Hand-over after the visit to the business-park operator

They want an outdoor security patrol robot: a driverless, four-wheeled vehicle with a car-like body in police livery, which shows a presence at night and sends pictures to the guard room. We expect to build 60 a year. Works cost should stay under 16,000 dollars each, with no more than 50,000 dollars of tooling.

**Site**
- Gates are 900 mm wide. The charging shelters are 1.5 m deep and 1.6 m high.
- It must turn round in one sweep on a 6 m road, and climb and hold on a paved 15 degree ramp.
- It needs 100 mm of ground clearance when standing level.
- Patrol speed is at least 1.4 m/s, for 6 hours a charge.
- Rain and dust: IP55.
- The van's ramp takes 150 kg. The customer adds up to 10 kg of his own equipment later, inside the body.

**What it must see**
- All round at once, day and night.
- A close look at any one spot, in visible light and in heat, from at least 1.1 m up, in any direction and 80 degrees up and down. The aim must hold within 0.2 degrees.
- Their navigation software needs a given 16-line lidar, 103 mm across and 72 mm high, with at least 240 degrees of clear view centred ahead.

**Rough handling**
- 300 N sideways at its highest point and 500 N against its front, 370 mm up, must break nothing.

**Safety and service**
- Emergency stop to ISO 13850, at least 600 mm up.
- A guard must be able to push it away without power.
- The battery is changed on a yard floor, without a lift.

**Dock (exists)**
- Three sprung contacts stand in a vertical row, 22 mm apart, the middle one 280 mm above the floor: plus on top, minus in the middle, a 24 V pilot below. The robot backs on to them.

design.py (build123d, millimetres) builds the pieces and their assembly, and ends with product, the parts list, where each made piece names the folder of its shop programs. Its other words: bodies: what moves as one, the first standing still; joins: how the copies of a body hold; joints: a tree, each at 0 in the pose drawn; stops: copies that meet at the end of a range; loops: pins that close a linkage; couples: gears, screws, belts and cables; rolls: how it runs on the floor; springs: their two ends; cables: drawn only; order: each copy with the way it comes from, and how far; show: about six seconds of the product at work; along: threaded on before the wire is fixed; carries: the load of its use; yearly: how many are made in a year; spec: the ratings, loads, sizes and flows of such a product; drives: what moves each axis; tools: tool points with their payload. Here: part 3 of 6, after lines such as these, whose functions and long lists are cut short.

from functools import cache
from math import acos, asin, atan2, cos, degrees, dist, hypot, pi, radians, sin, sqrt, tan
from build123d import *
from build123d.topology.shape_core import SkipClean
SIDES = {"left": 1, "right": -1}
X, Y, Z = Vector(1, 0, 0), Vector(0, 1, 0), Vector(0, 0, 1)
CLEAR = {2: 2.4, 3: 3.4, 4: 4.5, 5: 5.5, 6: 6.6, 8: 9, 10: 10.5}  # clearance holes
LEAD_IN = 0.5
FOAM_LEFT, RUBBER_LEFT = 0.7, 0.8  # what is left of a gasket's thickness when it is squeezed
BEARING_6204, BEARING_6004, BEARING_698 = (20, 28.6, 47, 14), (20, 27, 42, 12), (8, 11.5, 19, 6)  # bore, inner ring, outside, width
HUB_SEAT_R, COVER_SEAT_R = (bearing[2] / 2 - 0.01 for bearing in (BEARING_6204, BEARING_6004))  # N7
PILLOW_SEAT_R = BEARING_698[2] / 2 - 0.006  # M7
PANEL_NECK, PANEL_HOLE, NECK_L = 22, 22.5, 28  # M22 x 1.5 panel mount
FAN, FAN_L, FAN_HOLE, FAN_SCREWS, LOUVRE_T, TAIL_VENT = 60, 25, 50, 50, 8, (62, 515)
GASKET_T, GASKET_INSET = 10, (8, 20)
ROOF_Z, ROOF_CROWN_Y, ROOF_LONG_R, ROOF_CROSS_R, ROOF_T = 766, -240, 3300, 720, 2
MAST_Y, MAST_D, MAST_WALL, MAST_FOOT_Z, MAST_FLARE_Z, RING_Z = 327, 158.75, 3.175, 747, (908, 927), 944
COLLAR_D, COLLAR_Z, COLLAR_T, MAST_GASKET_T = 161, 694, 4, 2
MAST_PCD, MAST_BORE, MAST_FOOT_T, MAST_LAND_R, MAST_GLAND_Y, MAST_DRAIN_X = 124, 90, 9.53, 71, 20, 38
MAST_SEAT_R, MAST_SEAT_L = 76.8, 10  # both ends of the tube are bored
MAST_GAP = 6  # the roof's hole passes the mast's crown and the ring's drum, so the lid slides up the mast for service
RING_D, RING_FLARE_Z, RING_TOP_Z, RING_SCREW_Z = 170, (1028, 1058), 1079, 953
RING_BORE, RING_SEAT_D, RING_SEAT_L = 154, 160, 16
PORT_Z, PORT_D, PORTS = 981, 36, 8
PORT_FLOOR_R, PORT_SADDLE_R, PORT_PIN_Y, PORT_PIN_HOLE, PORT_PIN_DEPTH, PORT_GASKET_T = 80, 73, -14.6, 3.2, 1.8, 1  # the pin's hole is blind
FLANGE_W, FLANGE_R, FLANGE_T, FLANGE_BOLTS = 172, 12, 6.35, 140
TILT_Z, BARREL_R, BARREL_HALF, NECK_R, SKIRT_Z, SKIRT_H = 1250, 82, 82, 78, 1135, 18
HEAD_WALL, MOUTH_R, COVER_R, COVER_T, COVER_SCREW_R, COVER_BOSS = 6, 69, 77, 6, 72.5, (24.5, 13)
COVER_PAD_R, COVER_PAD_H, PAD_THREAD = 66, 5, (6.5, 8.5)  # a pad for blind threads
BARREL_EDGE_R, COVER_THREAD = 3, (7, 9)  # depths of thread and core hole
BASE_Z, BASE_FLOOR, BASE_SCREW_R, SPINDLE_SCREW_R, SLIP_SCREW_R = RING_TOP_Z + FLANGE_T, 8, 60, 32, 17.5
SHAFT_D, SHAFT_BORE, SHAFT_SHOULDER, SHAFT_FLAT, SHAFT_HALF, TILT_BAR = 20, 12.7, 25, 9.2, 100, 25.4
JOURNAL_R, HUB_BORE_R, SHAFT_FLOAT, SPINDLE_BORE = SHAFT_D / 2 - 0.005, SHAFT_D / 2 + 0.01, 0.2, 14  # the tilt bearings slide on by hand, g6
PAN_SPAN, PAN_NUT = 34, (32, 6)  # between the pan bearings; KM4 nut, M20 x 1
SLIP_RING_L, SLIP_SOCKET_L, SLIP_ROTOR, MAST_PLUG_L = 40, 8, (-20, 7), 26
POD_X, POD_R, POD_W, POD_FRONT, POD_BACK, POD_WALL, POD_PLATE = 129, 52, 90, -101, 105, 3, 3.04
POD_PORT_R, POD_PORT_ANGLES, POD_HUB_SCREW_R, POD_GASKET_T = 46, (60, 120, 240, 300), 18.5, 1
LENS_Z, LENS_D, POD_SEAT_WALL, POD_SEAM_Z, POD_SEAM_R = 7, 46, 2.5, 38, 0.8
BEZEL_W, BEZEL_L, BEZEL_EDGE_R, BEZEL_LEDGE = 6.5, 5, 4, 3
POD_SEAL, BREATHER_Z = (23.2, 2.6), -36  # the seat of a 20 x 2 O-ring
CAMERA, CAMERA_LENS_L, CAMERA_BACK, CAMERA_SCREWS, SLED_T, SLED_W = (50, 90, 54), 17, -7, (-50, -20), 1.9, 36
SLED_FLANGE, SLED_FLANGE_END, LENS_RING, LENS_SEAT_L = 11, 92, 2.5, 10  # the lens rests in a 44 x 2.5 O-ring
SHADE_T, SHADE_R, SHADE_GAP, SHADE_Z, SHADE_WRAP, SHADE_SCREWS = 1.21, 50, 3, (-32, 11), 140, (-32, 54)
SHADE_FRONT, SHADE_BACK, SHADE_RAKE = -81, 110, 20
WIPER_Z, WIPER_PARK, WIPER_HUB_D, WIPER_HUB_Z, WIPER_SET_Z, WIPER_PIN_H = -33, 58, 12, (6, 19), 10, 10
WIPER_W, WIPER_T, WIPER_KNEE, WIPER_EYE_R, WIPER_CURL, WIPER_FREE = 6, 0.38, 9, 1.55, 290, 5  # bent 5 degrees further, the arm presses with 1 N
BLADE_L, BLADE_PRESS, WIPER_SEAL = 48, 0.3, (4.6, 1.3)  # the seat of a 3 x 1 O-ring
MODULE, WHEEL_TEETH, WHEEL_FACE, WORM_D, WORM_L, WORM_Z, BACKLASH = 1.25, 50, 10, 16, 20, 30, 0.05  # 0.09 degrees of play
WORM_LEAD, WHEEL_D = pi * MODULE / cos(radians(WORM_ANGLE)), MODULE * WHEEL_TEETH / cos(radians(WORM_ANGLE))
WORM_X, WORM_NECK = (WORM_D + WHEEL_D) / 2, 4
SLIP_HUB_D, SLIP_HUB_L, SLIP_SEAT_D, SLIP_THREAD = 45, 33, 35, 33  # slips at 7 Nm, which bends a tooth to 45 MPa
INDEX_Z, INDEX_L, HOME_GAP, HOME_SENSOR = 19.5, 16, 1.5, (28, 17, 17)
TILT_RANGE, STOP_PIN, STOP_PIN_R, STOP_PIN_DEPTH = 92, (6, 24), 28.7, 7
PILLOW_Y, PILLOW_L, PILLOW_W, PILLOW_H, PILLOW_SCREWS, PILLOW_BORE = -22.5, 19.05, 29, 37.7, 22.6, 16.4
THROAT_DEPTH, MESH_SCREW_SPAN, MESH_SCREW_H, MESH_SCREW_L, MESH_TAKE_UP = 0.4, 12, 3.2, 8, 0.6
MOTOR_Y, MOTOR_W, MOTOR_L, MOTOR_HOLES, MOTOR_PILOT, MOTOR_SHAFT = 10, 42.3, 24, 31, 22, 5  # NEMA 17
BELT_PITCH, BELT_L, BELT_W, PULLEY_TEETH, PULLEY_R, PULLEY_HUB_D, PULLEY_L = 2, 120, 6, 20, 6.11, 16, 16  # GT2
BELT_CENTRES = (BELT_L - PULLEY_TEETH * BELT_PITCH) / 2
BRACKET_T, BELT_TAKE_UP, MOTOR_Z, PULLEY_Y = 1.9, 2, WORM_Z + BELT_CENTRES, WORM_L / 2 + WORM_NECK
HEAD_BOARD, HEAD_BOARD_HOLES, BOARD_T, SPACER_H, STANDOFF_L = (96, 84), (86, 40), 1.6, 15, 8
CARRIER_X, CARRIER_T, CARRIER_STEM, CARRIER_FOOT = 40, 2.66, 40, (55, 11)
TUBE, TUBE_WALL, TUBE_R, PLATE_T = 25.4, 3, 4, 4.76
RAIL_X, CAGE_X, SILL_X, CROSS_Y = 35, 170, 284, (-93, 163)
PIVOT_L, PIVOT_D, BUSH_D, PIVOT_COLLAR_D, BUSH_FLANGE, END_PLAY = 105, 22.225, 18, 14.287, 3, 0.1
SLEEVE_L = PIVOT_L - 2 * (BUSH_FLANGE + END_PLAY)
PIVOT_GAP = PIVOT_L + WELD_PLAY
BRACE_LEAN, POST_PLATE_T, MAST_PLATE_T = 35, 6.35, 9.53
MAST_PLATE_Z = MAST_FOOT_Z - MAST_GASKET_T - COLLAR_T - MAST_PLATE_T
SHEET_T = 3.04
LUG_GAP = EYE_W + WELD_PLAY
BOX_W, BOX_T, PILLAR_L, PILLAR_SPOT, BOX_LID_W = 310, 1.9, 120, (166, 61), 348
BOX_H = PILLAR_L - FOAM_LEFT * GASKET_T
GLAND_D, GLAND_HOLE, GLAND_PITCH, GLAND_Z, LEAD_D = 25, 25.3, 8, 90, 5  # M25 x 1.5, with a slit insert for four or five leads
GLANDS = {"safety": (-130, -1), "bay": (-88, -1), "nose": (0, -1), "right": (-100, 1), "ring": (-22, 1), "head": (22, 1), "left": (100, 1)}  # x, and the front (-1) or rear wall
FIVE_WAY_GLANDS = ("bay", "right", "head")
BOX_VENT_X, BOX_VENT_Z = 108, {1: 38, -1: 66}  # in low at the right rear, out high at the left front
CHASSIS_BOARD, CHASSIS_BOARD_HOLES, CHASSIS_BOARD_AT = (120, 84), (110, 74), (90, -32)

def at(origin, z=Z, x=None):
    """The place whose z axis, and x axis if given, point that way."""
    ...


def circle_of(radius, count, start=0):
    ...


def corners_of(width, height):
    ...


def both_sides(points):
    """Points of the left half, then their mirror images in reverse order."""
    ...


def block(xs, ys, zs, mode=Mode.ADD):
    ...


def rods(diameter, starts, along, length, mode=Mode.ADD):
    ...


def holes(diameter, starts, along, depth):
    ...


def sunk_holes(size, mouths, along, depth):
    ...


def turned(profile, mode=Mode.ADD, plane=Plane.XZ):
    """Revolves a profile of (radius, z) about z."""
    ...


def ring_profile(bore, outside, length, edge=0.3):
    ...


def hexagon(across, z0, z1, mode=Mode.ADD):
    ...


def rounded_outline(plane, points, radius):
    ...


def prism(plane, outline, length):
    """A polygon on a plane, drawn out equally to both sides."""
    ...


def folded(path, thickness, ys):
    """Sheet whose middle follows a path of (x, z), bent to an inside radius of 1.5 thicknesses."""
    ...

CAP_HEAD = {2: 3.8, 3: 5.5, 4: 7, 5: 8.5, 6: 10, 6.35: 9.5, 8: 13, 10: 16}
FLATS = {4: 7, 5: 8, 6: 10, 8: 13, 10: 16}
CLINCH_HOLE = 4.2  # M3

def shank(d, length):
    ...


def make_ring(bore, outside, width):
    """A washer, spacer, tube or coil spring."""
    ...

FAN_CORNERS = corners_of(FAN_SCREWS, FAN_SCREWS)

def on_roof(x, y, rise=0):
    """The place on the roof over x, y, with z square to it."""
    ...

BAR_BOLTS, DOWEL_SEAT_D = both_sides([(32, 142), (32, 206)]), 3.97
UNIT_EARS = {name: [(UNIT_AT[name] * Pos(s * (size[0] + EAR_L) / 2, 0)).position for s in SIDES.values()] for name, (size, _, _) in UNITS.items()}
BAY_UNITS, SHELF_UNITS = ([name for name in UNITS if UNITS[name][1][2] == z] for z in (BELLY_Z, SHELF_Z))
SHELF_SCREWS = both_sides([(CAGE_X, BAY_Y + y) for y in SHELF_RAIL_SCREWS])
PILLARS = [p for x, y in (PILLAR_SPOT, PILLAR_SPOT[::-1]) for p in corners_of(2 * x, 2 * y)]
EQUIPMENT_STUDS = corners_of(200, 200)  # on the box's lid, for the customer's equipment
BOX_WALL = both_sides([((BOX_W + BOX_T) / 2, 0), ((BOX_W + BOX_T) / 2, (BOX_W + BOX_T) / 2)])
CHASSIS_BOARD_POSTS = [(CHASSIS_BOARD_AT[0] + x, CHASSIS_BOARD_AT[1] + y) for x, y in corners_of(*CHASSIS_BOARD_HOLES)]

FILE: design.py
def make_shelf():
    """The floor of the electronics box. Flush studs close every hole inside the walls."""
    with BuildPart() as part:
        with BuildSketch():
            RectangleRounded(2 * CAGE_X + TUBE - 2, BOX_LID_W, 8)
        extrude(amount=SHEET_T)
        holes(7, SHELF_SCREWS, Z, SHEET_T)
        holes(5, PILLARS, Z, SHEET_T)
        holes(4, [(p.X, p.Y) for name in SHELF_UNITS for p in UNIT_EARS[name]], Z, SHEET_T)
        holes(3, CHASSIS_BOARD_POSTS, Z, SHEET_T)
    return part.part


def make_box_wall(way):
    """Half of the box's wall; its y points up."""
    with BuildPart() as part:
        folded(BOX_WALL, BOX_T, (0, BOX_H))
        holes(GLAND_HOLE, [(-way * x, GLAND_Z) for x, wall in GLANDS.values() if wall == way], Z, BOX_W)
        holes(FAN_HOLE, [(BOX_VENT_X, BOX_VENT_Z[way])], Z, BOX_W)
        holes(CLEAR[4], [(BOX_VENT_X + x, BOX_VENT_Z[way] + y) for x, y in FAN_CORNERS], Z, BOX_W)
    return part.part


def make_front_box_wall():
    return make_box_wall(-1)


def make_rear_box_wall():
    return make_box_wall(1)


def make_box_gasket():
    with BuildPart() as part:
        with BuildSketch():
            RectangleRounded(BOX_W + 11, BOX_W + 11, 8)
            RectangleRounded(BOX_W - 8, BOX_W - 8, 2, mode=Mode.SUBTRACT)
        extrude(amount=GASKET_T)
    return part.part


def make_box_lid():
    with BuildPart() as part:
        with BuildSketch():
            RectangleRounded(BOX_LID_W, BOX_LID_W, 30)
        extrude(amount=SHEET_T)
        holes(CLEAR[5] + 0.5, PILLARS, Z, SHEET_T)
        holes(5, EQUIPMENT_STUDS, Z, SHEET_T)
    return part.part


def make_chassis_board():
    with BuildPart() as part:
        with BuildSketch():
            RectangleRounded(*CHASSIS_BOARD, 3)
        extrude(amount=BOARD_T)
        holes(3.2, corners_of(*CHASSIS_BOARD_HOLES), Z, BOARD_T)
    return part.part


# ---------------------------------------------------------------- Mast and camera ring, built round z

MAST_BORE_R, MAST_L = MAST_D / 2 - MAST_WALL, MAST_FLARE_Z[0] - MAST_FOOT_Z
MAST_TUBE = [(MAST_D / 2, 0), (MAST_D / 2, MAST_L), (MAST_SEAT_R, MAST_L, LEAD_IN), (MAST_SEAT_R, MAST_L - MAST_SEAT_L), (MAST_BORE_R, MAST_L - MAST_SEAT_L - 1),
             (MAST_BORE_R, MAST_SEAT_L + 1), (MAST_SEAT_R, MAST_SEAT_L), (MAST_SEAT_R, 0, LEAD_IN)]
COLLAR_TOP, COLLAR_SEAT = MAST_FOOT_Z - RUBBER_LEFT * MAST_GASKET_T, MAST_PLATE_Z + MAST_PLATE_T
MAST_COLLAR = [(COLLAR_D / 2, COLLAR_Z, LEAD_IN), (COLLAR_D / 2, COLLAR_TOP, 1), (MAST_LAND_R, COLLAR_TOP), (MAST_LAND_R, MAST_FOOT_Z, LEAD_IN), (MAST_BORE / 2, MAST_FOOT_Z, LEAD_IN),
               (MAST_BORE / 2, COLLAR_SEAT, LEAD_IN), (COLLAR_D / 2 - COLLAR_T, COLLAR_SEAT), (COLLAR_D / 2 - COLLAR_T, COLLAR_Z, 1)]
MAST_CROWN = [(MAST_SEAT_R - 0.1, MAST_FLARE_Z[0] - 8, 1), (MAST_SEAT_R - 0.1, MAST_FLARE_Z[0]), (MAST_D / 2, MAST_FLARE_Z[0]), (RING_D / 2, MAST_FLARE_Z[1]), (RING_D / 2, RING_Z, 1),
              (RING_SEAT_D / 2 - 0.1, RING_Z), (RING_SEAT_D / 2 - 0.1, RING_Z + RING_SEAT_L - 1, 1), (72, RING_Z + RING_SEAT_L - 1, LEAD_IN), (72, MAST_FLARE_Z[0] - 8, LEAD_IN)]
RING_SCREW_WAYS, PORT_WAYS = ([Vector(p) for p in circle_of(1, count, start)] for count, start in ((3, -45), (PORTS, -90)))
PAN_BASE = [(NECK_R, BASE_Z, LEAD_IN), (NECK_R, SKIRT_Z - 1, LEAD_IN), (NECK_R - 4, SKIRT_Z - 1, LEAD_IN), (NECK_R - 4, BASE_Z + BASE_FLOOR), (14, BASE_Z + BASE_FLOOR, LEAD_IN), (14, BASE_Z, LEAD_IN)]
DRAIN_D, PORT_FACE_R = 3.5, RING_D / 2 - 0.5


def make_mast_collar():
    with BuildPart() as part:
        turned(MAST_COLLAR)
        holes(CLEAR[8], circle_of(MAST_PCD / 2, 6), Z, MAST_FOOT_Z)
    return part.part


def make_mast_gasket():
    """It lies round the collar's land, on which the mast is screwed down."""
    return make_ring(2 * MAST_LAND_R + 2, MAST_D - 1, MAST_GASKET_T)


ROOF_AT_MAST = on_roof(0, MAST_Y, ROOF_T - GASKET_T / 2)


def make_mast_seal():
    """Foam that is stretched round the collar, at the roof's slope; the roof's edge squeezes it."""
    longer = COLLAR_D * (1 / ROOF_AT_MAST.z_axis.direction.Z - 1)
    with BuildPart() as part:
        with BuildSketch():
            for width, mode in ((COLLAR_D + 2 * MAST_GAP / FOAM_LEFT, Mode.ADD), (COLLAR_D - 1, Mode.SUBTRACT)):
                SlotCenterToCenter(longer, width, rotation=90, mode=mode)
        extrude(amount=GASKET_T / 2, both=True)
    return part.part


def make_mast_foot():
    with BuildPart() as part:
        add(make_ring(MAST_BORE, 2 * MAST_SEAT_R - 0.4, MAST_FOOT_T))
        holes(CLEAR[8], circle_of(MAST_PCD / 2, 6), Z, MAST_FOOT_T)
    return part.part


def make_mast_tube():
    with BuildPart() as part:
        turned(MAST_TUBE)
    return part.part


def make_mast_crown():
    with BuildPart() as part:
        turned(MAST_CROWN)
        for way in RING_SCREW_WAYS:
            holes(4, [(0, 0, RING_SCREW_Z)], way, RING_D)
    return part.part

def ring_form(stock=0):
    """The outside of the camera ring: a drum that flares into the square flange, whose corners lie on x and y."""
    low, high, corner = RING_Z - stock, RING_TOP_Z + stock, 0.7 * FLANGE_W
    with BuildPart() as part:
        turned([(0, low), (RING_D / 2, low), (RING_D / 2, RING_FLARE_Z[0]), (corner, RING_FLARE_Z[1]), (corner, high), (0, high)])
        with BuildSketch():
            RectangleRounded(FLANGE_W, FLANGE_W, FLANGE_R, rotation=45)
        extrude(amount=TILT_Z, mode=Mode.INTERSECT)
    return part.part


def make_camera_ring():
    with BuildPart() as part:
        add(ring_form())
        holes(RING_BORE, [(0, 0, RING_Z)], Z, RING_TOP_Z - RING_Z)
        holes(RING_SEAT_D, [(0, 0, RING_Z)], Z, RING_SEAT_L)
        for way in PORT_WAYS:
            holes(PORT_D, [Z * PORT_Z + way * PORT_FLOOR_R], way, 10)
            holes(PANEL_HOLE, [Z * PORT_Z + way * 60], way, 30)
            holes(PORT_PIN_HOLE, [Z * (PORT_Z + PORT_PIN_Y) + way * PORT_FLOOR_R], -way, PORT_PIN_DEPTH)
        for way in RING_SCREW_WAYS:
            sunk_holes(4, [Z * RING_SCREW_Z + way * RING_D / 2], -way, 10)
        for diameter, depth in ((8, 16), (6.8, 20)):
            holes(diameter, [(x, y, RING_TOP_Z) for x, y in circle_of(FLANGE_BOLTS / sqrt(2), 4)], -Z, depth)
    return part.part


def make_port_unit(camera):
    """A sealed camera or infrared lamp, with its face at z = 0. Its head seats on a gasket in the ring, where a pin sets its roll."""
    r, seat = PORT_D / 2 - 0.1, PORT_FLOOR_R + RUBBER_LEFT * PORT_GASKET_T - PORT_FACE_R
    face = [(11, 0), (9, -2), (0, -2)] if camera else [(14, 0), (14, -1.5), (0, -0.5)]
    with BuildPart() as part:
        turned([*shank(PANEL_NECK, 30), (PANEL_NECK / 2, seat), (r, seat), (r, 0, 1), *face])
        rods(3, [(0, PORT_PIN_Y, seat)], -Z, 2.2)
    return part.part


def make_port_gasket():
    with BuildPart() as part:
        add(make_ring(PANEL_NECK + 0.2, PORT_D - 0.6, PORT_GASKET_T))
        holes(PORT_PIN_HOLE, [(0, PORT_PIN_Y)], Z, PORT_GASKET_T)
    return part.part


def make_mast_drain():
    """Screwed in from below, it ends under the mast's floor. It lets water out and air through; its filter is left out"""
    with BuildPart() as part:
        turned([*shank(8, 8), (4, 0), (0, 0)])
        hexagon(FLATS[8], 0, 7)
        holes(5, [(0, 0, 7)], -Z, 15)
    return part.part


def make_port_saddle():
    """It lies in the ring's bore, and gives a port's nut a flat seat at z = 0."""
    with BuildPart() as part:
        add(make_ring(PANEL_HOLE, 32, 5))
        with Locations(at((0, 0, -PORT_SADDLE_R), Y, X)):
            Cylinder(RING_BORE / 2, 40, mode=Mode.INTERSECT)
    return part.part


def make_disc(diameter, thickness):
    with BuildPart() as part:
        rods(diameter, [(0, 0, 0)], Z, thickness)
    return part.part


# ---------------------------------------------------------------- Pan-tilt head
# A worm stage is built on its cover: z = 0 is the cover's inner face, the wheel turns about z and the worm lies along y.
# The wheel is clamped in a slip hub, whose index screw bears on the shaft's flat; the screw's head trips the home sensor and meets the tilt stops.
# The wheel is a stock throated one, so the hardened worm bears on a line: 150 MPa at 3 Nm. Both run in gear grease.
# Two set screws in the pillow's foot bear on dowels in the cover. They fix the centre distance and take up wear: a twelfth of a turn is 0.03 of backlash.
# The machined flanges of ring, base, covers and pod hubs meet metal to metal, with flange sealant on them and under their screws' heads.

PAN_Z = SKIRT_Z + COVER_T
COVER_SCREWS = circle_of(COVER_SCREW_R, 4, 45)
COVER_PLATE = [(COVER_R - 0.05, -COVER_T, 0.3), (COVER_R - 0.05, 0, LEAD_IN), (COVER_PAD_R, 0), (COVER_PAD_R, COVER_PAD_H, LEAD_IN), (COVER_BOSS[0], COVER_PAD_H),
               (*COVER_BOSS, LEAD_IN), (COVER_SEAT_R, COVER_BOSS[1], LEAD_IN), (COVER_SEAT_R, 1), (18, 1)]
SIDE_COVER = [*COVER_PLATE, (18, 0), (15, 0, LEAD_IN), (15, -5), (11, -5), (11, -COVER_T)]
PAN_LOW = 1 - PAN_SPAN
PAN_HUB = [(26, PAN_LOW - 6, LEAD_IN), (26, -COVER_T), *COVER_PLATE, (18, PAN_LOW + BEARING_6004[3]), (COVER_SEAT_R, PAN_LOW + BEARING_6004[3]), (COVER_SEAT_R, PAN_LOW - 6, LEAD_IN)]
# The pan nut clamps slip hub, both inner rings and the spacer on the spindle's shoulder; the journal is j5.
# At assembly the spacer is lapped short by the pair's measured end play and 0.02 more, which preloads the bearings; their play isn't drawn
PAN_SPACER = ring_profile(SHAFT_D + 0.2, SHAFT_SHOULDER, PAN_SPAN - BEARING_6004[3])
WHEEL_FOOT, WHEEL_TOP, SLIP_TOP = WORM_Z - WHEEL_FACE / 2, WORM_Z + WHEEL_FACE / 2, COVER_BOSS[1] + SLIP_HUB_L
SPINDLE_FOOT, SPINDLE_TOP = BASE_Z + BASE_FLOOR - PAN_Z, SLIP_TOP + PAN_NUT[1] + 2
PAN_SPINDLE = [(13.98, SPINDLE_FOOT - 5, LEAD_IN), (13.98, SPINDLE_FOOT), (40, SPINDLE_FOOT, LEAD_IN), (40, SPINDLE_FOOT + 7, LEAD_IN), (SHAFT_SHOULDER / 2, SPINDLE_FOOT + 7, 1),
               (SHAFT_SHOULDER / 2, PAN_LOW, LEAD_IN), (SHAFT_D / 2, PAN_LOW), (SHAFT_D / 2, SPINDLE_TOP, 0.8), (SPINDLE_BORE / 2, SPINDLE_TOP, LEAD_IN), (SPINDLE_BORE / 2, SPINDLE_FOOT - 5, LEAD_IN)]
SPINDLE_RELIEF = (9.3, SLIP_TOP - 3, SLIP_TOP - 1)  # under the thread: radius, from, to
COVER_X = BARREL_HALF - COVER_T
TILT_SHOULDER = COVER_X - COVER_BOSS[1] - SHAFT_FLOAT
TILT_SHAFT = [(JOURNAL_R, -SHAFT_HALF, 1), (JOURNAL_R, SLIP_TOP - COVER_X), (TILT_BAR / 2, SLIP_TOP - COVER_X, 0.3), (TILT_BAR / 2, TILT_SHOULDER, 0.3),
              (JOURNAL_R, TILT_SHOULDER), (JOURNAL_R, SHAFT_HALF, 1), (SHAFT_BORE / 2, SHAFT_HALF), (SHAFT_BORE / 2, -SHAFT_HALF)]
POD_HUB_X, POD_HUB_SCREW_Z = POD_X - POD_W / 2 + POD_WALL, 8.5
TILT_FLATS, FLAT_W, WIRE_HOLE, WIRE_HOLE_X = (INDEX_Z - COVER_X, -POD_HUB_X - POD_HUB_SCREW_Z, POD_HUB_X + POD_HUB_SCREW_Z), 6.35, 12, 28
WHEEL_BLANK = [(SLIP_SEAT_D / 2, WHEEL_FOOT, LEAD_IN), *((WHEEL_D / 2 + MODULE + THROAT_DEPTH, z) for z in (WHEEL_FOOT, WHEEL_TOP)), (SLIP_SEAT_D / 2, WHEEL_TOP, LEAD_IN)]
WORM_ROOT, WORM_TIP = WORM_D / 2 - 1.25 * MODULE, WORM_D / 2 + MODULE
WORM_JOURNAL_R, PULLEY_SEAT_R, WORM_TAIL = BEARING_698[0] / 2 - 0.005, MOTOR_SHAFT / 2 - 0.005, PILLOW_Y - PILLOW_L + 0.3
WORM_NECK_R = WORM_ROOT - 0.2
WORM_BLANK = [(0, WORM_TAIL), (WORM_JOURNAL_R, WORM_TAIL, LEAD_IN), (WORM_JOURNAL_R, PILLOW_Y), (5.5, PILLOW_Y), (5.5, PILLOW_Y + 1), (WORM_TIP, PILLOW_Y + 1, 0.3),
              (WORM_TIP, PULLEY_Y - WORM_NECK / 2), (WORM_NECK_R, PULLEY_Y - WORM_NECK / 2), (WORM_NECK_R, PULLEY_Y),
              (PULLEY_SEAT_R, PULLEY_Y), (PULLEY_SEAT_R, PULLEY_Y + PULLEY_L, LEAD_IN), (0, PULLEY_Y + PULLEY_L)]
WORM_SPACER = ring_profile(BEARING_698[0] + 0.1, 11, PILLOW_L - 2 * BEARING_698[3], 0.2)
PILLOW_HOLES, PILLOW_TOP = [(WORM_X + s * PILLOW_SCREWS / 2, PILLOW_Y - PILLOW_L / 2) for s in SIDES.values()], COVER_PAD_H + PILLOW_H
MESH_DOWELS = [(WORM_X - PILLOW_W / 2 - MESH_TAKE_UP - 2, PILLOW_Y - PILLOW_L / 2 + s * MESH_SCREW_SPAN / 2) for s in SIDES.values()]
MESH_DOWEL_DRILL = (3.8, COVER_PAD_H + 0.6)
MESH_SCREWS = [(PILLOW_W / 2, COVER_PAD_H + MESH_SCREW_H - WORM_Z, PILLOW_L / 2 + s * MESH_SCREW_SPAN / 2) for s in SIDES.values()]
WORM_GAP = WORM_LEAD / 2 - 2.5 * MODULE * tan(radians(20))  # the groove's width at its root
MOTOR_BRACKET = [(PILLOW_Y - PILLOW_L + 4, PILLOW_TOP + BRACKET_T / 2), (MOTOR_Y + BRACKET_T / 2, PILLOW_TOP + BRACKET_T / 2), (MOTOR_Y + BRACKET_T / 2, MOTOR_Z + 21)]
HOME_X = -SHAFT_FLAT - INDEX_L - 5 - HOME_GAP
HOME_SCREWS = [(4.5 - HOME_SENSOR[0], s * 5) for s in SIDES.values()]
STOP_ANGLE = 180 - TILT_RANGE - degrees(asin((CAP_HEAD[5] + STOP_PIN[0]) / 2 / STOP_PIN_R))
STOP_PINS, STOP_SEAT_D = [circle_of(STOP_PIN_R, 1, s * STOP_ANGLE)[0] for s in SIDES.values()], STOP_PIN[0] - 0.03
CARRIER_AXIS, CARRIER_SCREWS = TILT_Z - PAN_Z, [(CARRIER_FOOT[0], s * CARRIER_FOOT[1]) for s in SIDES.values()]
CARRIER = [(CARRIER_FOOT[0] + 7, COVER_PAD_H + CARRIER_T / 2), (CARRIER_X + CARRIER_T / 2, COVER_PAD_H + CARRIER_T / 2), (CARRIER_X + CARRIER_T / 2, CARRIER_AXIS + HEAD_BOARD_HOLES[1] / 2 + 7)]
POD_HUB = [(22, 0, 0.3), (22, 4.5, 0.3), (15.5, 4.5), (15.5, 13, LEAD_IN), (HUB_BORE_R, 13, LEAD_IN), (HUB_BORE_R, POD_SEAL[1], 0.3), (POD_SEAL[0] / 2, POD_SEAL[1]), (POD_SEAL[0] / 2, 0, 0.3)]


def make_head_flange():
    with BuildPart() as part:
        with BuildSketch():
            RectangleRounded(FLANGE_W, FLANGE_W, FLANGE_R)
            Circle(45, mode=Mode.SUBTRACT)
        extrude(amount=FLANGE_T)
        holes(CLEAR[8], corners_of(FLANGE_BOLTS, FLANGE_BOLTS), Z, FLANGE_T)
        holes(CLEAR[6], circle_of(BASE_SCREW_R, 4), Z, FLANGE_T)
    return part.part


def make_pan_base():
    with BuildPart() as part:
        turned(PAN_BASE)
        for diameter, spots in ((6, circle_of(BASE_SCREW_R, 4)), (CLEAR[5], circle_of(SPINDLE_SCREW_R, 4, 45)), (3, circle_of(SLIP_SCREW_R, 3))):
            holes(diameter, spots, Z, SKIRT_Z)
        holes(DRAIN_D, [(0, NECK_R, BASE_Z + BASE_FLOOR + 2)], -Y, 5)
    return part.part


def shaft_flats(heights):
    for z in heights:
        block((-SHAFT_FLAT, -SHAFT_D), (-SHAFT_D, SHAFT_D), (z - FLAT_W / 2, z + FLAT_W / 2), Mode.SUBTRACT)


def make_pan_spindle():
    r, low, high = SPINDLE_RELIEF
    with BuildPart() as part:
        turned(PAN_SPINDLE)
        turned([(r, low), (SHAFT_D, low), (SHAFT_D, high), (r, high)], Mode.SUBTRACT)
        holes(5, circle_of(SPINDLE_SCREW_R, 4, 45), -Z, 60)
        shaft_flats([INDEX_Z])
    return part.part


def make_pan_spacer():
    with BuildPart() as part:
        turned(PAN_SPACER)
    return part.part


def make_tilt_shaft():
    with BuildPart() as part:
        turned(TILT_SHAFT, plane=Plane.XZ.rotated((0, 0, -90)))
        shaft_flats(TILT_FLATS)
        holes(WIRE_HOLE, [(0, 0, WIRE_HOLE_X)], -Y, SHAFT_D)
    return part.part


def make_cable_bush():
    r = WIRE_HOLE / 2 + 0.2
    with BuildPart() as part:
        turned([(r - 1, -7), (r, -7, 0.4), (r, 0), (r + 1.5, 0), (r + 1.5, 1.5), (r - 1, 1.5, 0.5)])
    return part.part


def cover_plate(profile, screws):
    """A turned cover with blind threads: M3 for the home sensor, M4 for the screws given; and seats for the pillow's dowels."""
    turned(profile)
    sunk_holes(3, [(x, y, -COVER_T) for x, y in COVER_SCREWS], Z, COVER_T)
    for diameters, spots in (((3, 2.5), [(HOME_X + x, y) for x, y in HOME_SCREWS]), ((4, 3.3), screws)):
        for diameter, depth in zip(diameters, PAD_THREAD):
            holes(diameter, [(x, y, COVER_PAD_H) for x, y in spots], -Z, depth)
    for diameter, depth in ((DOWEL_SEAT_D, COVER_PAD_H), MESH_DOWEL_DRILL):
        holes(diameter, [(x, y, COVER_PAD_H) for x, y in MESH_DOWELS], -Z, depth)


def make_side_cover():
    with BuildPart() as part:
        cover_plate(SIDE_COVER, PILLOW_HOLES)
        for diameter, depth in ((STOP_SEAT_D, STOP_PIN_DEPTH), (STOP_PIN[0] - 0.2, STOP_PIN_DEPTH + 0.6)):
            holes(diameter, [(x, y, COVER_PAD_H) for x, y in STOP_PINS], -Z, depth)
        holes(4, circle_of(COVER_SCREW_R, 2), -Z, COVER_T)  # jacking threads behind the pod
    return part.part


def make_pan_hub():
    with BuildPart() as part:
        cover_plate(PAN_HUB, PILLOW_HOLES + [(y, -x) for x, y in CARRIER_SCREWS])
    return part.part


PAN_STAGE, TILT_STAGE, BOARD_STAGE = at((0, 0, PAN_Z), Z, Y), at((-COVER_X, 0, TILT_Z), X, -Y), at((COVER_X, 0, TILT_Z), -X, -Y)


def housing_form():
    """The outside of the head: a barrel on a neck."""
    with BuildPart() as part:
        with Locations(at((0, 0, TILT_Z), X, Z)):
            Cylinder(BARREL_R, 2 * BARREL_HALF)
        fillet(part.edges().filter_by(GeomType.CIRCLE), BARREL_EDGE_R)
        turned([(0, SKIRT_Z), (BARREL_R, SKIRT_Z), (BARREL_R, SKIRT_Z + SKIRT_H), (NECK_R, SKIRT_Z + SKIRT_H + 7), (NECK_R, TILT_Z), (0, TILT_Z)])
        fillet(part.edges().filter_by(GeomType.BSPLINE), BARREL_EDGE_R)
    return part.part


def housing_room():
    """The core of the head, which runs out through its three mouths."""
    barrel = [(BARREL_R - HEAD_WALL, BARREL_HALF - 27), (MOUTH_R, BARREL_HALF - 18), (MOUTH_R, BARREL_HALF + 1), (0, BARREL_HALF + 1)]
    with BuildPart() as across:
        turned([*barrel, *((r, -z) for r, z in reversed(barrel))])
    with BuildPart() as part:
        add(at((0, 0, TILT_Z), X, Z) * across.part)
        turned([(0, SKIRT_Z - 1), (MOUTH_R, SKIRT_Z - 1), (MOUTH_R, TILT_Z - 45), (MOUTH_R - 20, TILT_Z - 20), (0, TILT_Z - 20)])
    return part.part


def make_head_housing():
    with BuildPart() as part:
        add(housing_form())
        add(housing_room(), mode=Mode.SUBTRACT)
        for stage in (PAN_STAGE, TILT_STAGE, BOARD_STAGE):
            inward = stage.z_axis.direction
            holes(2 * COVER_R, [stage.position], -inward, COVER_T + 1)
            for diameter, depth in zip((3, 2.5), COVER_THREAD):
                holes(diameter, [(stage * Pos(p)).position for p in COVER_SCREWS], inward, depth)
    return part.part


def make_worm_wheel():
    """Each gap is lofted through the sections that the worm rolls out of the blank."""
    pitch, flare, climb = WHEEL_D / 2, tan(radians(20)), WORM_LEAD / (2 * pi)

    def flank(out, z, side):
        """Where the worm's flank, so far out from the pitch circle, meets the wheel."""
        u = WORM_D / 2 - out
        r = hypot(u, z)
        y = side * (WORM_LEAD / 4 + BACKLASH / 2 + (WORM_D / 2 - r) * flare) + climb * asin(z / r)
        touch = -out / (side * flare * u / r + climb * z / r ** 2)
        return Vector(pitch + out, touch).rotate(Axis.Z, degrees((y - touch) / pitch))

    with BuildPart() as gap:
        for z in (0.26 * WHEEL_FACE * k for k in range(-2, 3)):
            root, tip = WORM_D / 2 - sqrt((WORM_TIP + 0.1) ** 2 - z ** 2), MODULE + THROAT_DEPTH
            flanks = [[flank(out, z, side) for out in (root, (root + tip) / 2, tip)] for side in SIDES.values()]
            with BuildSketch(Plane.XY.offset(WORM_Z + z)):
                with BuildLine():
                    for points in flanks:
                        ThreePointArc(points)
                    Line(flanks[0][2], flanks[1][2])
                    ThreePointArc(flanks[0][0], (pitch + root - 0.15, (flanks[0][0].Y + flanks[1][0].Y) / 2), flanks[1][0])
                make_face()
        loft()
    with BuildPart() as part:
        turned(WHEEL_BLANK)
        with Locations((0, 0, WORM_Z)):
            Torus(WORM_X, WORM_D / 2 - MODULE, mode=Mode.SUBTRACT)
        with PolarLocations(0, WHEEL_TEETH, 180 / WHEEL_TEETH):
            add(gap.part, mode=Mode.SUBTRACT)
    return part.part


def make_slip_hub():
    foot, seat = COVER_BOSS[1], SLIP_SEAT_D / 2 - 0.015
    with BuildPart() as part:
        turned([(HUB_BORE_R, foot, LEAD_IN), (SHAFT_SHOULDER / 2, foot), (SHAFT_SHOULDER / 2, foot + 2), (SLIP_HUB_D / 2, foot + 2, LEAD_IN), (SLIP_HUB_D / 2, WHEEL_FOOT), (seat, WHEEL_FOOT),
                (seat, WHEEL_TOP - 2, LEAD_IN), (SLIP_THREAD / 2, WHEEL_TOP - 2), (SLIP_THREAD / 2, SLIP_TOP, LEAD_IN), (HUB_BORE_R, SLIP_TOP, LEAD_IN)])
        holes(5, [(0, 0, INDEX_Z)], -X, SLIP_HUB_D)
    return part.part


def make_slip_nut():
    """Friction ring, disc spring and setting nut."""
    r = SLIP_HUB_D / 2
    with BuildPart() as part:
        turned([(0, 0), (r, 0), (r, 3), (r - 3, 5), (0, 5)])
        hexagon(38, 5, SLIP_TOP - WHEEL_TOP - 0.5)
        holes(SLIP_THREAD, [(0, 0, 0)], Z, SLIP_HUB_L)
    return part.part


def make_home_sensor():
    """Its face lies at x = 0, its foot toward -x."""
    length, width, height = HOME_SENSOR
    with BuildPart() as part:
        block((-width, 0), (-width / 2, width / 2), (0, height))
        block((-length, 0), (-width / 2, width / 2), (0, 3))
        holes(CLEAR[3], HOME_SCREWS, Z, 3)
    return part.part


def make_worm():
    flare = (WORM_TIP + 0.2 - WORM_ROOT) * tan(radians(20))
    with BuildPart() as groove:
        with BuildLine():
            Helix(WORM_LEAD, WORM_LEAD, WORM_D / 2)
        with BuildSketch(Plane.XZ):
            Polygon((WORM_ROOT, -WORM_GAP / 2), (WORM_TIP + 0.2, -WORM_GAP / 2 - flare), (WORM_TIP + 0.2, WORM_GAP / 2 + flare), (WORM_ROOT, WORM_GAP / 2), align=None)
        sweep(is_frenet=True)
    with BuildPart() as part:
        turned(WORM_BLANK)
        with BuildSketch(Plane.XZ):  # round necks, which chamfer the thread's ends
            with Locations((WORM_NECK_R + WORM_NECK / 2, (WORM_L + WORM_NECK) / 2)):
                for way in ((1, 0), (1, -1)):
                    SlotCenterPoint(Vector(way) * WORM_NECK, (0, 0), WORM_NECK)
            mirror(about=Plane.XZ)
        revolve(axis=Axis.Z, mode=Mode.SUBTRACT)
        for diameter, depth in ((4, 9), (3.3, 11)):
            holes(diameter, [(0, 0, WORM_TAIL)], Z, depth)
        for turn in range(-3, 3):
            add(Pos(Z=turn * WORM_LEAD) * groove.part, mode=Mode.SUBTRACT)
    return part.part


def make_worm_spacer():
    with BuildPart() as part:
        turned(WORM_SPACER)
    return part.part


def pillow_outline():
    foot = COVER_PAD_H - WORM_Z
    return rounded_outline(Plane.XY, both_sides([(PILLOW_W / 2, y) for y in (foot, foot + PILLOW_H)]), 1)


def make_worm_pillow():
    """Its two bearings carry the worm, and take its thrust both ways; two set screws in its foot, reached from outside, set the mesh."""
    with BuildPart() as part:
        extrude(pillow_outline(), PILLOW_L, dir=Z)
        holes(PILLOW_BORE, [(0, 0, 0)], Z, PILLOW_L)
        holes(2 * PILLOW_SEAT_R, [(0, 0, z) for z in (0, PILLOW_L - BEARING_698[3])], Z, BEARING_698[3])
        holes(CLEAR[4], both_sides([(PILLOW_SCREWS / 2, COVER_PAD_H - WORM_Z, PILLOW_L / 2)]), Y, PILLOW_H)
        holes(3, MESH_SCREWS, -X, MESH_SCREW_L)
        holes(CLEAR[3], [(-x, y, z) for x, y, z in MESH_SCREWS], X, PILLOW_W - MESH_SCREW_L)
    return part.part


def make_motor_bracket():
    """It lies on the pillow and holds the motor over the worm; its slots tension the belt. Its x is the stage's y."""
    with BuildPart() as part:
        folded(MOTOR_BRACKET, BRACKET_T, (-21, 21))
        for s in SIDES.values():
            block((-50, 20), (s * 16, s * 30), (0, MOTOR_Z - 20.5), Mode.SUBTRACT)
        with BuildSketch(Plane.YZ.offset(MOTOR_Y)), Locations((0, MOTOR_Z)):
            SlotCenterToCenter(BELT_TAKE_UP, MOTOR_PILOT + 0.3, rotation=90)
            with Locations(*corners_of(MOTOR_HOLES, MOTOR_HOLES)):
                SlotCenterToCenter(BELT_TAKE_UP, CLEAR[3], rotation=90)
        extrude(amount=BRACKET_T, mode=Mode.SUBTRACT)
        holes(CLEAR[4], [(y, WORM_X - x, PILLOW_TOP) for x, y in PILLOW_HOLES], Z, BRACKET_T)
    return part.part


PULLEY_SET_Z = PULLEY_L - 3.5


def make_pulley():
    r = PULLEY_HUB_D / 2
    with BuildPart() as part:
        turned([(0, 0), (r, 0), (r, 1.5), (PULLEY_R, 1.5), (PULLEY_R, BELT_W + 2.5), (r, BELT_W + 2.5), (r, PULLEY_L, 0.3), (0, PULLEY_L)])
        holes(1.2, [(x, y, 1.5) for x, y in circle_of(PULLEY_R - 0.15, PULLEY_TEETH)], Z, BELT_W + 1)
        holes(MOTOR_SHAFT, [(0, 0, 0)], Z, PULLEY_L)
        holes(3, [(0, 0, PULLEY_SET_Z)], X, r)
    return part.part


def make_belt():
    # Its teeth are left off
    with BuildPart() as part:
        with BuildSketch():
            SlotCenterToCenter(BELT_CENTRES, 2 * PULLEY_R + 1.6, rotation=90)
            SlotCenterToCenter(BELT_CENTRES, 2 * PULLEY_R, rotation=90, mode=Mode.SUBTRACT)
        extrude(amount=BELT_W)
    return part.part


def make_stepper():
    with BuildPart() as part:
        with BuildSketch():
            Rectangle(MOTOR_W, MOTOR_W)
            chamfer(vertices(), 4)
        extrude(amount=-MOTOR_L)
        rods(MOTOR_PILOT, [(0, 0, 0)], Z, 2)
        holes(3, corners_of(MOTOR_HOLES, MOTOR_HOLES), -Z, 5.5)
        holes(MOTOR_SHAFT + 0.1, [(0, 0, 2)], -Z, 22.1)
    return part.part


def make_stepper_shaft():
    with BuildPart() as part:
        turned([(0, -20), (PULLEY_SEAT_R, -20), (PULLEY_SEAT_R, 20, 0.3), (0, 20)])
        block((2, 3), (-3, 3), (4, 20), Mode.SUBTRACT)
    return part.part


def make_slip_ring():
    """It hangs under the pan base by its flange, and ends in a keyed socket."""
    socket, bore = -SLIP_RING_L - SLIP_SOCKET_L, SLIP_ROTOR[0] - 0.1
    with BuildPart() as part:
        turned([(0, socket), (10, socket, LEAD_IN), (10, -SLIP_RING_L), (11, -SLIP_RING_L), (11, -2.5), (22.25, -2.5), (22.25, 0), (4.05, 0), (4.05, bore), (0, bore)])
        holes(CLEAR[3], circle_of(SLIP_SCREW_R, 3), -Z, 3)
    return part.part


def make_mast_plug():
    """All the head's leads end in it; its coupling nut screws on to the slip ring's socket."""
    with BuildPart() as part:
        turned([(0, -MAST_PLUG_L), (10.5, -MAST_PLUG_L, 1), (10.5, -14), (13, -14, 1), (13, 0, 1), (10, 0), (10, 1 - SLIP_SOCKET_L), (0, 1 - SLIP_SOCKET_L)])
    return part.part


def make_head_board():
    with BuildPart() as part:
        with BuildSketch():
            RectangleRounded(*HEAD_BOARD, 6)
            Circle(14.5, mode=Mode.SUBTRACT)
        extrude(amount=BOARD_T)
        holes(3.2, corners_of(*HEAD_BOARD_HOLES), Z, BOARD_T)
    return part.part


def make_board_carrier():
    """It stands on the pan hub, and holds the board round the tilt shaft with its sockets toward the left cover."""
    half, low = HEAD_BOARD_HOLES[0] / 2 + 7, CARRIER_AXIS - HEAD_BOARD_HOLES[1] / 2 - 7
    with BuildPart() as part:
        folded(CARRIER, CARRIER_T, (-half, half))
        for s in SIDES.values():
            block((0, MOUTH_R), (s * CARRIER_STEM / 2, s * half), (0, low), Mode.SUBTRACT)
        holes(30, [(CARRIER_X, 0, CARRIER_AXIS)], X, CARRIER_T)
        holes(CLINCH_HOLE, [(CARRIER_X, y, CARRIER_AXIS + z) for y, z in corners_of(*HEAD_BOARD_HOLES)], X, CARRIER_T)
        holes(CLEAR[4], [(x, y, COVER_PAD_H) for x, y in CARRIER_SCREWS], Z, CARRIER_T)
    return part.part


# A pod looks toward -y, and the tilt axis is its x axis.

POD_PORTS = [(POD_PORT_R * cos(radians(a)), POD_PORT_R * sin(radians(a))) for a in POD_PORT_ANGLES]
POD_HUB_SCREWS = circle_of(POD_HUB_SCREW_R, 4, 45)
SLED_Z, POD_BACK_SEAT = LENS_Z - CAMERA[2] / 2, POD_BACK + RUBBER_LEFT * POD_GASKET_T
SLED = [(CAMERA_SCREWS[0] - 7, SLED_Z - SLED_T / 2), (POD_BACK_SEAT - SLED_T / 2, SLED_Z - SLED_T / 2), (POD_BACK_SEAT - SLED_T / 2, 22)]
SLED_CHANNEL = both_sides([(SLED_W / 2 + 2 * SLED_T, SLED_Z - SLED_FLANGE), (SLED_W / 2 + 2 * SLED_T, SLED_Z - SLED_T / 2)])
SLED_SCREWS, LENS_RING_Z = both_sides([(11, 10)]), -4
WIPER_SCREWS = both_sides([(5.5, WIPER_Z)])
POD_NOSE, POD_SEAMS = POD_FRONT + BEZEL_L, corners_of(2 * sqrt(POD_R**2 - POD_SEAM_Z**2), 2 * POD_SEAM_Z)


def pod_outline(inset=0):
    with BuildSketch() as sketch:
        Circle(POD_R - inset)
        Rectangle(POD_W - 2 * inset, 3 * POD_R, mode=Mode.INTERSECT)
        fillet(sketch.vertices(), 10 - inset)
    return sketch.sketch


def pod_section(seams=True):
    """The pod's extrusion, with four ribs for the back's screws, and a seam line along each shoulder."""
    with BuildSketch() as room:
        add(pod_outline(POD_WALL))
        with Locations(*POD_PORTS):
            Circle(4, mode=Mode.SUBTRACT)
        fillet([v for v in room.vertices() if any(dist((v.X, v.Y), p) < 4.1 for p in POD_PORTS) and hypot(v.X, v.Y) > POD_R - POD_WALL - 0.01], 1)
    with BuildSketch() as section:
        add(pod_outline())
        add(room.sketch, mode=Mode.SUBTRACT)
        if seams:
            with Locations(*POD_SEAMS):
                Circle(POD_SEAM_R, mode=Mode.SUBTRACT)
    return section.sketch


def make_pod_tube():
    with BuildPart() as part:
        extrude(Plane.XZ.offset(-POD_BACK) * pod_section(), POD_BACK - POD_NOSE, dir=-Y)
        extrude(Plane.XZ.offset(-POD_NOSE) * pod_outline(POD_SEAT_WALL), POD_PLATE, dir=Y, mode=Mode.SUBTRACT)
        for diameter, depth in ((3, 8), (2.5, 11)):
            holes(diameter, [(x, POD_BACK, z) for x, z in POD_PORTS], -Y, depth)
        holes(SHAFT_D + 0.5, [(0, 0, 0)], -X, POD_W)
        sunk_holes(3, [(-POD_W / 2, y, z) for y, z in POD_HUB_SCREWS], X, POD_WALL + 1)
        holes(3, [(0, y, 0) for y in SHADE_SCREWS], X, POD_W)
    return part.part


def make_pod_hub():
    with BuildPart() as part:
        turned(POD_HUB)
        holes(3, POD_HUB_SCREWS, Z, 5)
        holes(5, [(0, 0, POD_HUB_SCREW_Z)], -X, 20)
    return part.part


def make_pod_bezel():
    """The rounded rim of a pod: its spigot is bedded in the tube, and the face lies flush in it. A web behind the face holds the seat for the camera's lens."""
    lens = LENS_D / 2 - 1
    groove, low, high = lens + RUBBER_LEFT * LENS_RING, LENS_RING_Z - 0.65 * LENS_RING, LENS_RING_Z + 0.65 * LENS_RING
    with BuildPart() as bore:
        turned([(0, 0), (lens + 0.4, 0), (lens + 0.4, high), (groove, high), (groove, low), (lens + 0.4, low), (lens + 0.4, 3 - LENS_SEAT_L), (lens + 3, -LENS_SEAT_L), (0, -LENS_SEAT_L)])
    with BuildPart() as part:
        extrude(pod_outline(), BEZEL_L)
        fillet(part.edges().group_by(Axis.Z)[-1], BEZEL_EDGE_R)
        extrude(pod_outline(POD_SEAT_WALL + 0.2), 0.3 - POD_PLATE)
        extrude(pod_outline(BEZEL_W + BEZEL_LEDGE), BEZEL_L, mode=Mode.SUBTRACT)
        rods(2 * lens + 10, [(0, LENS_Z)], -Z, LENS_SEAT_L)
        add(Pos(Y=LENS_Z) * bore.part, mode=Mode.SUBTRACT)
        holes(18, [(0, WIPER_Z)], -Z, POD_PLATE)
        extrude(Pos(Z=BEZEL_L) * pod_outline(BEZEL_W), -POD_PLATE, mode=Mode.SUBTRACT)
    return part.part


def make_pod_face(wiper):
    with BuildPart() as part:
        extrude(pod_outline(BEZEL_W + 0.3), POD_PLATE)
        holes(LENS_D + 0.2, [(0, LENS_Z)], Z, POD_PLATE)
        if wiper:
            holes(CLEAR[3], [(0, WIPER_Z)], Z, POD_PLATE)
            holes(WIPER_SEAL[0], [(0, WIPER_Z)], Z, WIPER_SEAL[1])
            holes(CLEAR[2], WIPER_SCREWS, Z, POD_PLATE)
    return part.part


def make_thermal_face():
    return make_pod_face(False)


def make_zoom_face():
    return make_pod_face(True)


def make_pod_gasket():
    with BuildPart() as part:
        extrude(pod_section(seams=False), POD_GASKET_T)
        holes(CLEAR[3], POD_PORTS, Z, POD_GASKET_T)
    return part.part


def make_pod_back():
    with BuildPart() as part:
        extrude(pod_outline(), POD_PLATE)
        holes(CLEAR[3], POD_PORTS + SLED_SCREWS, Z, POD_PLATE)
        holes(6, [(0, BREATHER_Z)], Z, POD_PLATE)
    return part.part


def make_breather():
    with BuildPart() as part:
        turned([*shank(6, 7), (3, 0), (0, 0)])
        hexagon(10, 0, 5)
    return part.part


def make_camera_sled():
    """A channel that is screwed to the pod's back; the camera's lens carries its other end, in the bezel."""
    with BuildPart() as channel:
        folded(SLED_CHANNEL, SLED_T, (SLED[0][0], SLED_FLANGE_END))
    with BuildPart() as part:
        add(Rot(Z=-90) * channel.part)
        folded(SLED, SLED_T, (-SLED_W / 2, SLED_W / 2))
        holes(CLEAR[3], [(x, 0) for x in CAMERA_SCREWS], -Z, POD_R)
        holes(CLINCH_HOLE, [(0, y, z) for y, z in SLED_SCREWS], X, POD_BACK_SEAT)
    return part.part


def make_pod_camera():
    """A zoom block or a thermal core with its lens. It ends ahead of the tilt shaft, and has its socket behind."""
    width, length, height = CAMERA
    nose = CAMERA_BACK - length
    with BuildPart() as part:
        block((-width / 2, width / 2), (nose + CAMERA_LENS_L, CAMERA_BACK), (SLED_Z, SLED_Z + height))
        chamfer(part.edges().filter_by(Axis.Y), 4)
        rods(LENS_D - 2, [(0, nose, LENS_Z)], Y, CAMERA_LENS_L)
        holes(LENS_D - 10, [(0, nose, LENS_Z)], Y, 3)
        block((-6, 6), (CAMERA_BACK, CAMERA_BACK + 4), (LENS_Z + 13, LENS_Z + 19))
        holes(3, [(0, y, SLED_Z) for y in CAMERA_SCREWS], Z, 6)
    return part.part


SHADE_CENTRE = (POD_W / 2 + SHADE_GAP - SHADE_R, SHADE_Z[1])


def make_left_sunshade():
    middle = SHADE_R + SHADE_T / 2
    with BuildPart() as part:
        with BuildSketch(Plane.XZ.offset(-SHADE_BACK)):
            with BuildLine():
                arc = CenterArc(SHADE_CENTRE, middle, 0, SHADE_WRAP)
                Line(arc @ 0, ((arc @ 0).X, SHADE_Z[0]))
            trace(line_width=SHADE_T)
        extrude(amount=3 * SHADE_BACK, dir=-Y)
        split(bisect_by=Plane((0, SHADE_FRONT, SHADE_Z[0]), z_dir=(0, cos(radians(SHADE_RAKE)), sin(radians(SHADE_RAKE)))))
        holes(CLEAR[3], [(0, y, 0) for y in SHADE_SCREWS], X, POD_W)
    return part.part


def make_right_sunshade():
    with BuildPart() as part:
        mirror(make_left_sunshade(), Plane.YZ)
    return part.part


def make_wiper_motor():
    with BuildPart() as part:
        turned([(0, -36), (8, -36, 1), (8, 0), (1.55, 0), (1.55, -8.1), (0, -8.1)])
        holes(2, [(x, 0) for x, _ in WIPER_SCREWS], -Z, 4)
    return part.part


def make_wiper_shaft():
    with BuildPart() as part:
        rods(2.98, [(0, 0, -8)], Z, 22)
        block((1, 2), (-2, 2), WIPER_HUB_Z, Mode.SUBTRACT)
    return part.part


# The wiper turns about z, with z = 0 on the inside of the face and the arm along y. The arm presses on the middle of the blade.

WIPER_HUB = [(1.5, WIPER_HUB_Z[0]), *((WIPER_HUB_D / 2, z, 0.3) for z in WIPER_HUB_Z), (1.5, WIPER_HUB_Z[1])]

WIPER_PIN, WIPER_ARM_SCREWS = Vector(LENS_Z - WIPER_Z, POD_PLATE + WIPER_PIN_H), [(0, s * 3.5) for s in SIDES.values()]
WIPER_BEND, WIPER_MIDDLE_R = Vector(WIPER_KNEE, WIPER_HUB_Z[1] + WIPER_T / 2), WIPER_EYE_R + WIPER_T / 2
WIPER_SLOPE = X.get_angle(WIPER_PIN - WIPER_BEND) - degrees(asin(WIPER_MIDDLE_R / (WIPER_PIN - WIPER_BEND).length))
BLADE_SECTION = both_sides([(0.3, -WIPER_PIN_H - BLADE_PRESS), (0.5, -8.7), (1.9, -7.9), (0.5, -7.4), (0.5, -6.2), (1.8, -6.2), (1.8, -4.8)])  # lip, neck and back, under the pin


def make_wiper_hub():
    with BuildPart() as part:
        turned(WIPER_HUB)
        holes(3, [(0, 0, WIPER_SET_Z)], X, WIPER_HUB_D)
        for diameter, depth in ((2, 4.5), (1.6, 6)):
            holes(diameter, [(x, y, WIPER_HUB_Z[1]) for x, y in WIPER_ARM_SCREWS], -Z, depth)
    return part.part


def make_wiper_arm():
    """A leaf spring whose end is curled round the blade's pin."""
    with BuildPart() as part:
        with BuildSketch(Plane.YZ):
            with BuildLine():
                eye = CenterArc(WIPER_PIN, WIPER_MIDDLE_R, 90 - WIPER_SLOPE, -WIPER_CURL)
                FilletPolyline((-WIPER_HUB_D / 2, WIPER_BEND.Y), WIPER_BEND, eye @ 0, radius=WIPER_MIDDLE_R)
            trace(line_width=WIPER_T)
        extrude(amount=WIPER_W / 2, both=True)
        holes(CLEAR[2], [(x, y, WIPER_HUB_Z[1]) for x, y in WIPER_ARM_SCREWS], Z, WIPER_T)
    return part.part


def make_blade_holder():
    """It rocks on its pin, the x axis; the blade's back slides into its T-slot."""
    with BuildPart() as part:
        with BuildSketch(Plane.YZ):
            SlotCenterPoint((0, -1.5), (0, 0), 6)
        extrude(amount=5, both=True)
        block((-WIPER_W / 2 - 0.25, WIPER_W / 2 + 0.25), (-4, 4), (-3.2, 4), Mode.SUBTRACT)
        block((-3.25, 3.25), (-BLADE_L / 2, BLADE_L / 2), (-7.3, -3.2))
        for half, heights in ((1.9, (-6.3, -4.7)), (0.65, (-8, -6))):
            block((-half, half), (-BLADE_L, BLADE_L), heights, Mode.SUBTRACT)
        holes(3.1, [(-5, 0, 0)], X, 10)
    return part.part


def make_wiper_blade():
    return prism(Plane.XZ, BLADE_SECTION, BLADE_L)


# ---------------------------------------------------------------- Where the copies stand

PLACES, BODIES, JOINS = {}, {"frame": []}, []


def place(piece, locations=None, body="frame"):
    """Adds copies of a piece to a body, and gives their names."""
    names = []
    for location in locations if isinstance(locations, list) else [locations or Location()]:
        PLACES.setdefault(piece, []).append(location)
        names.append(f"{piece}-{len(PLACES[piece])}")
    BODIES.setdefault(body, []).extend(names)
    return names


def join(how, copies, others):
    """Joins each copy to the other in the same position, or all of them to a single one."""
    JOINS.extend([a, others[k * len(others) // len(copies)], how] for k, a in enumerate(copies))


def put(copies, way=None, travel=40, **more):
    return {"put": copies, **({"from": list(way), "travel": travel} if way is not None else {}), **more}


def screwed(copies, travel=30, sign=1):
    """The steps that bring copies in along their own z axes."""
    ways = {}
    for name in copies:
        piece, number = name.rsplit("-", 1)
        way = PLACES[piece][int(number) - 1].z_axis.direction * sign
        ways.setdefault(tuple(round(v, 6) + 0 for v in way), []).append(name)
    return [put(names, way, travel) for way, names in ways.items()]


def group(name, steps, way=None, travel=40, **more):
    return [{"group": name, "steps": steps}, put([f"@{name}"], way, travel, **more)]


def lugs(centre, axis, toward_foot, gap, body="frame"):
    return place("Lug", [at(Vector(centre) + axis * (s * gap / 2), axis * s, -toward_foot) for s in SIDES.values()], body)


def bolted(bolt, nut, heads, way, grip, body="frame", travel=55, nut_from=None):
    """The steps for through bolts that come from one way, and for their nuts; where room is short, the nut is held in place first."""
    bolts = place(bolt, [at(p, way) for p in heads], body)
    nuts = place(nut, [at(Vector(p) - way * grip, -way) for p in heads], body)
    return [put(bolts, way, travel), put(nuts, -way, 21)] if nut_from is None else [put(nuts, nut_from), put(bolts, way, travel)]


def eye_bolt(centre, way, body="frame", nut_from=None):
    grip = LUG_GAP + 2 * PLATE_T
    return bolted("Button screw M10x45", "Lock nut M10", [Vector(centre) + way * (grip / 2)], way, grip, body, 46, nut_from)


def pivot_bolts(centres, way, nut_from=None):
    grip = PIVOT_GAP + 2 * PLATE_T
    return bolted("Screw M10x130", "Lock nut M10", [Vector(c) + way * (grip / 2) for c in centres], way, grip, "frame", 135, nut_from)


def pivot(centre, axis, body):
    """A pivot sleeve, and the steps that put its bushes and its collar in."""
    centre = Vector(centre)
    sleeve = place("Pivot sleeve", at(centre - axis * (SLEEVE_L / 2), axis), body)
    bushes = place("Pivot bush", [at(centre + axis * (s * SLEEVE_L / 2), axis * -s) for s in SIDES.values()], body)
    collar = place("Pivot collar", at(centre - axis * (PIVOT_L / 2), axis))
    join("press", bushes, sleeve)
    return sleeve, [*screwed(bushes, 25, -1), put(collar, axis, PIVOT_L + 5)]


def rivet_nuts(tubes, spots, z, way):
    """Set in one wall of the tubes, whose middles lie at the spots."""
    nuts = place("Rivet nut", [at(Vector(x, y, z) + way * (TUBE / 2), way) for x, y in spots])
    join("crimp", nuts, tubes)
    return nuts


def gland_steps(spots, wall=MAST_PLATE_T):
    glands = [place("Five-way gland" if name in FIVE_WAY_GLANDS else "Cable gland", spot)[0] for name, spot in spots.items()]
    return [*screwed(glands, 20), *screwed(place("Gland nut", [spot * at((0, 0, -wall), -Z) for spot in spots.values()]), 16)]
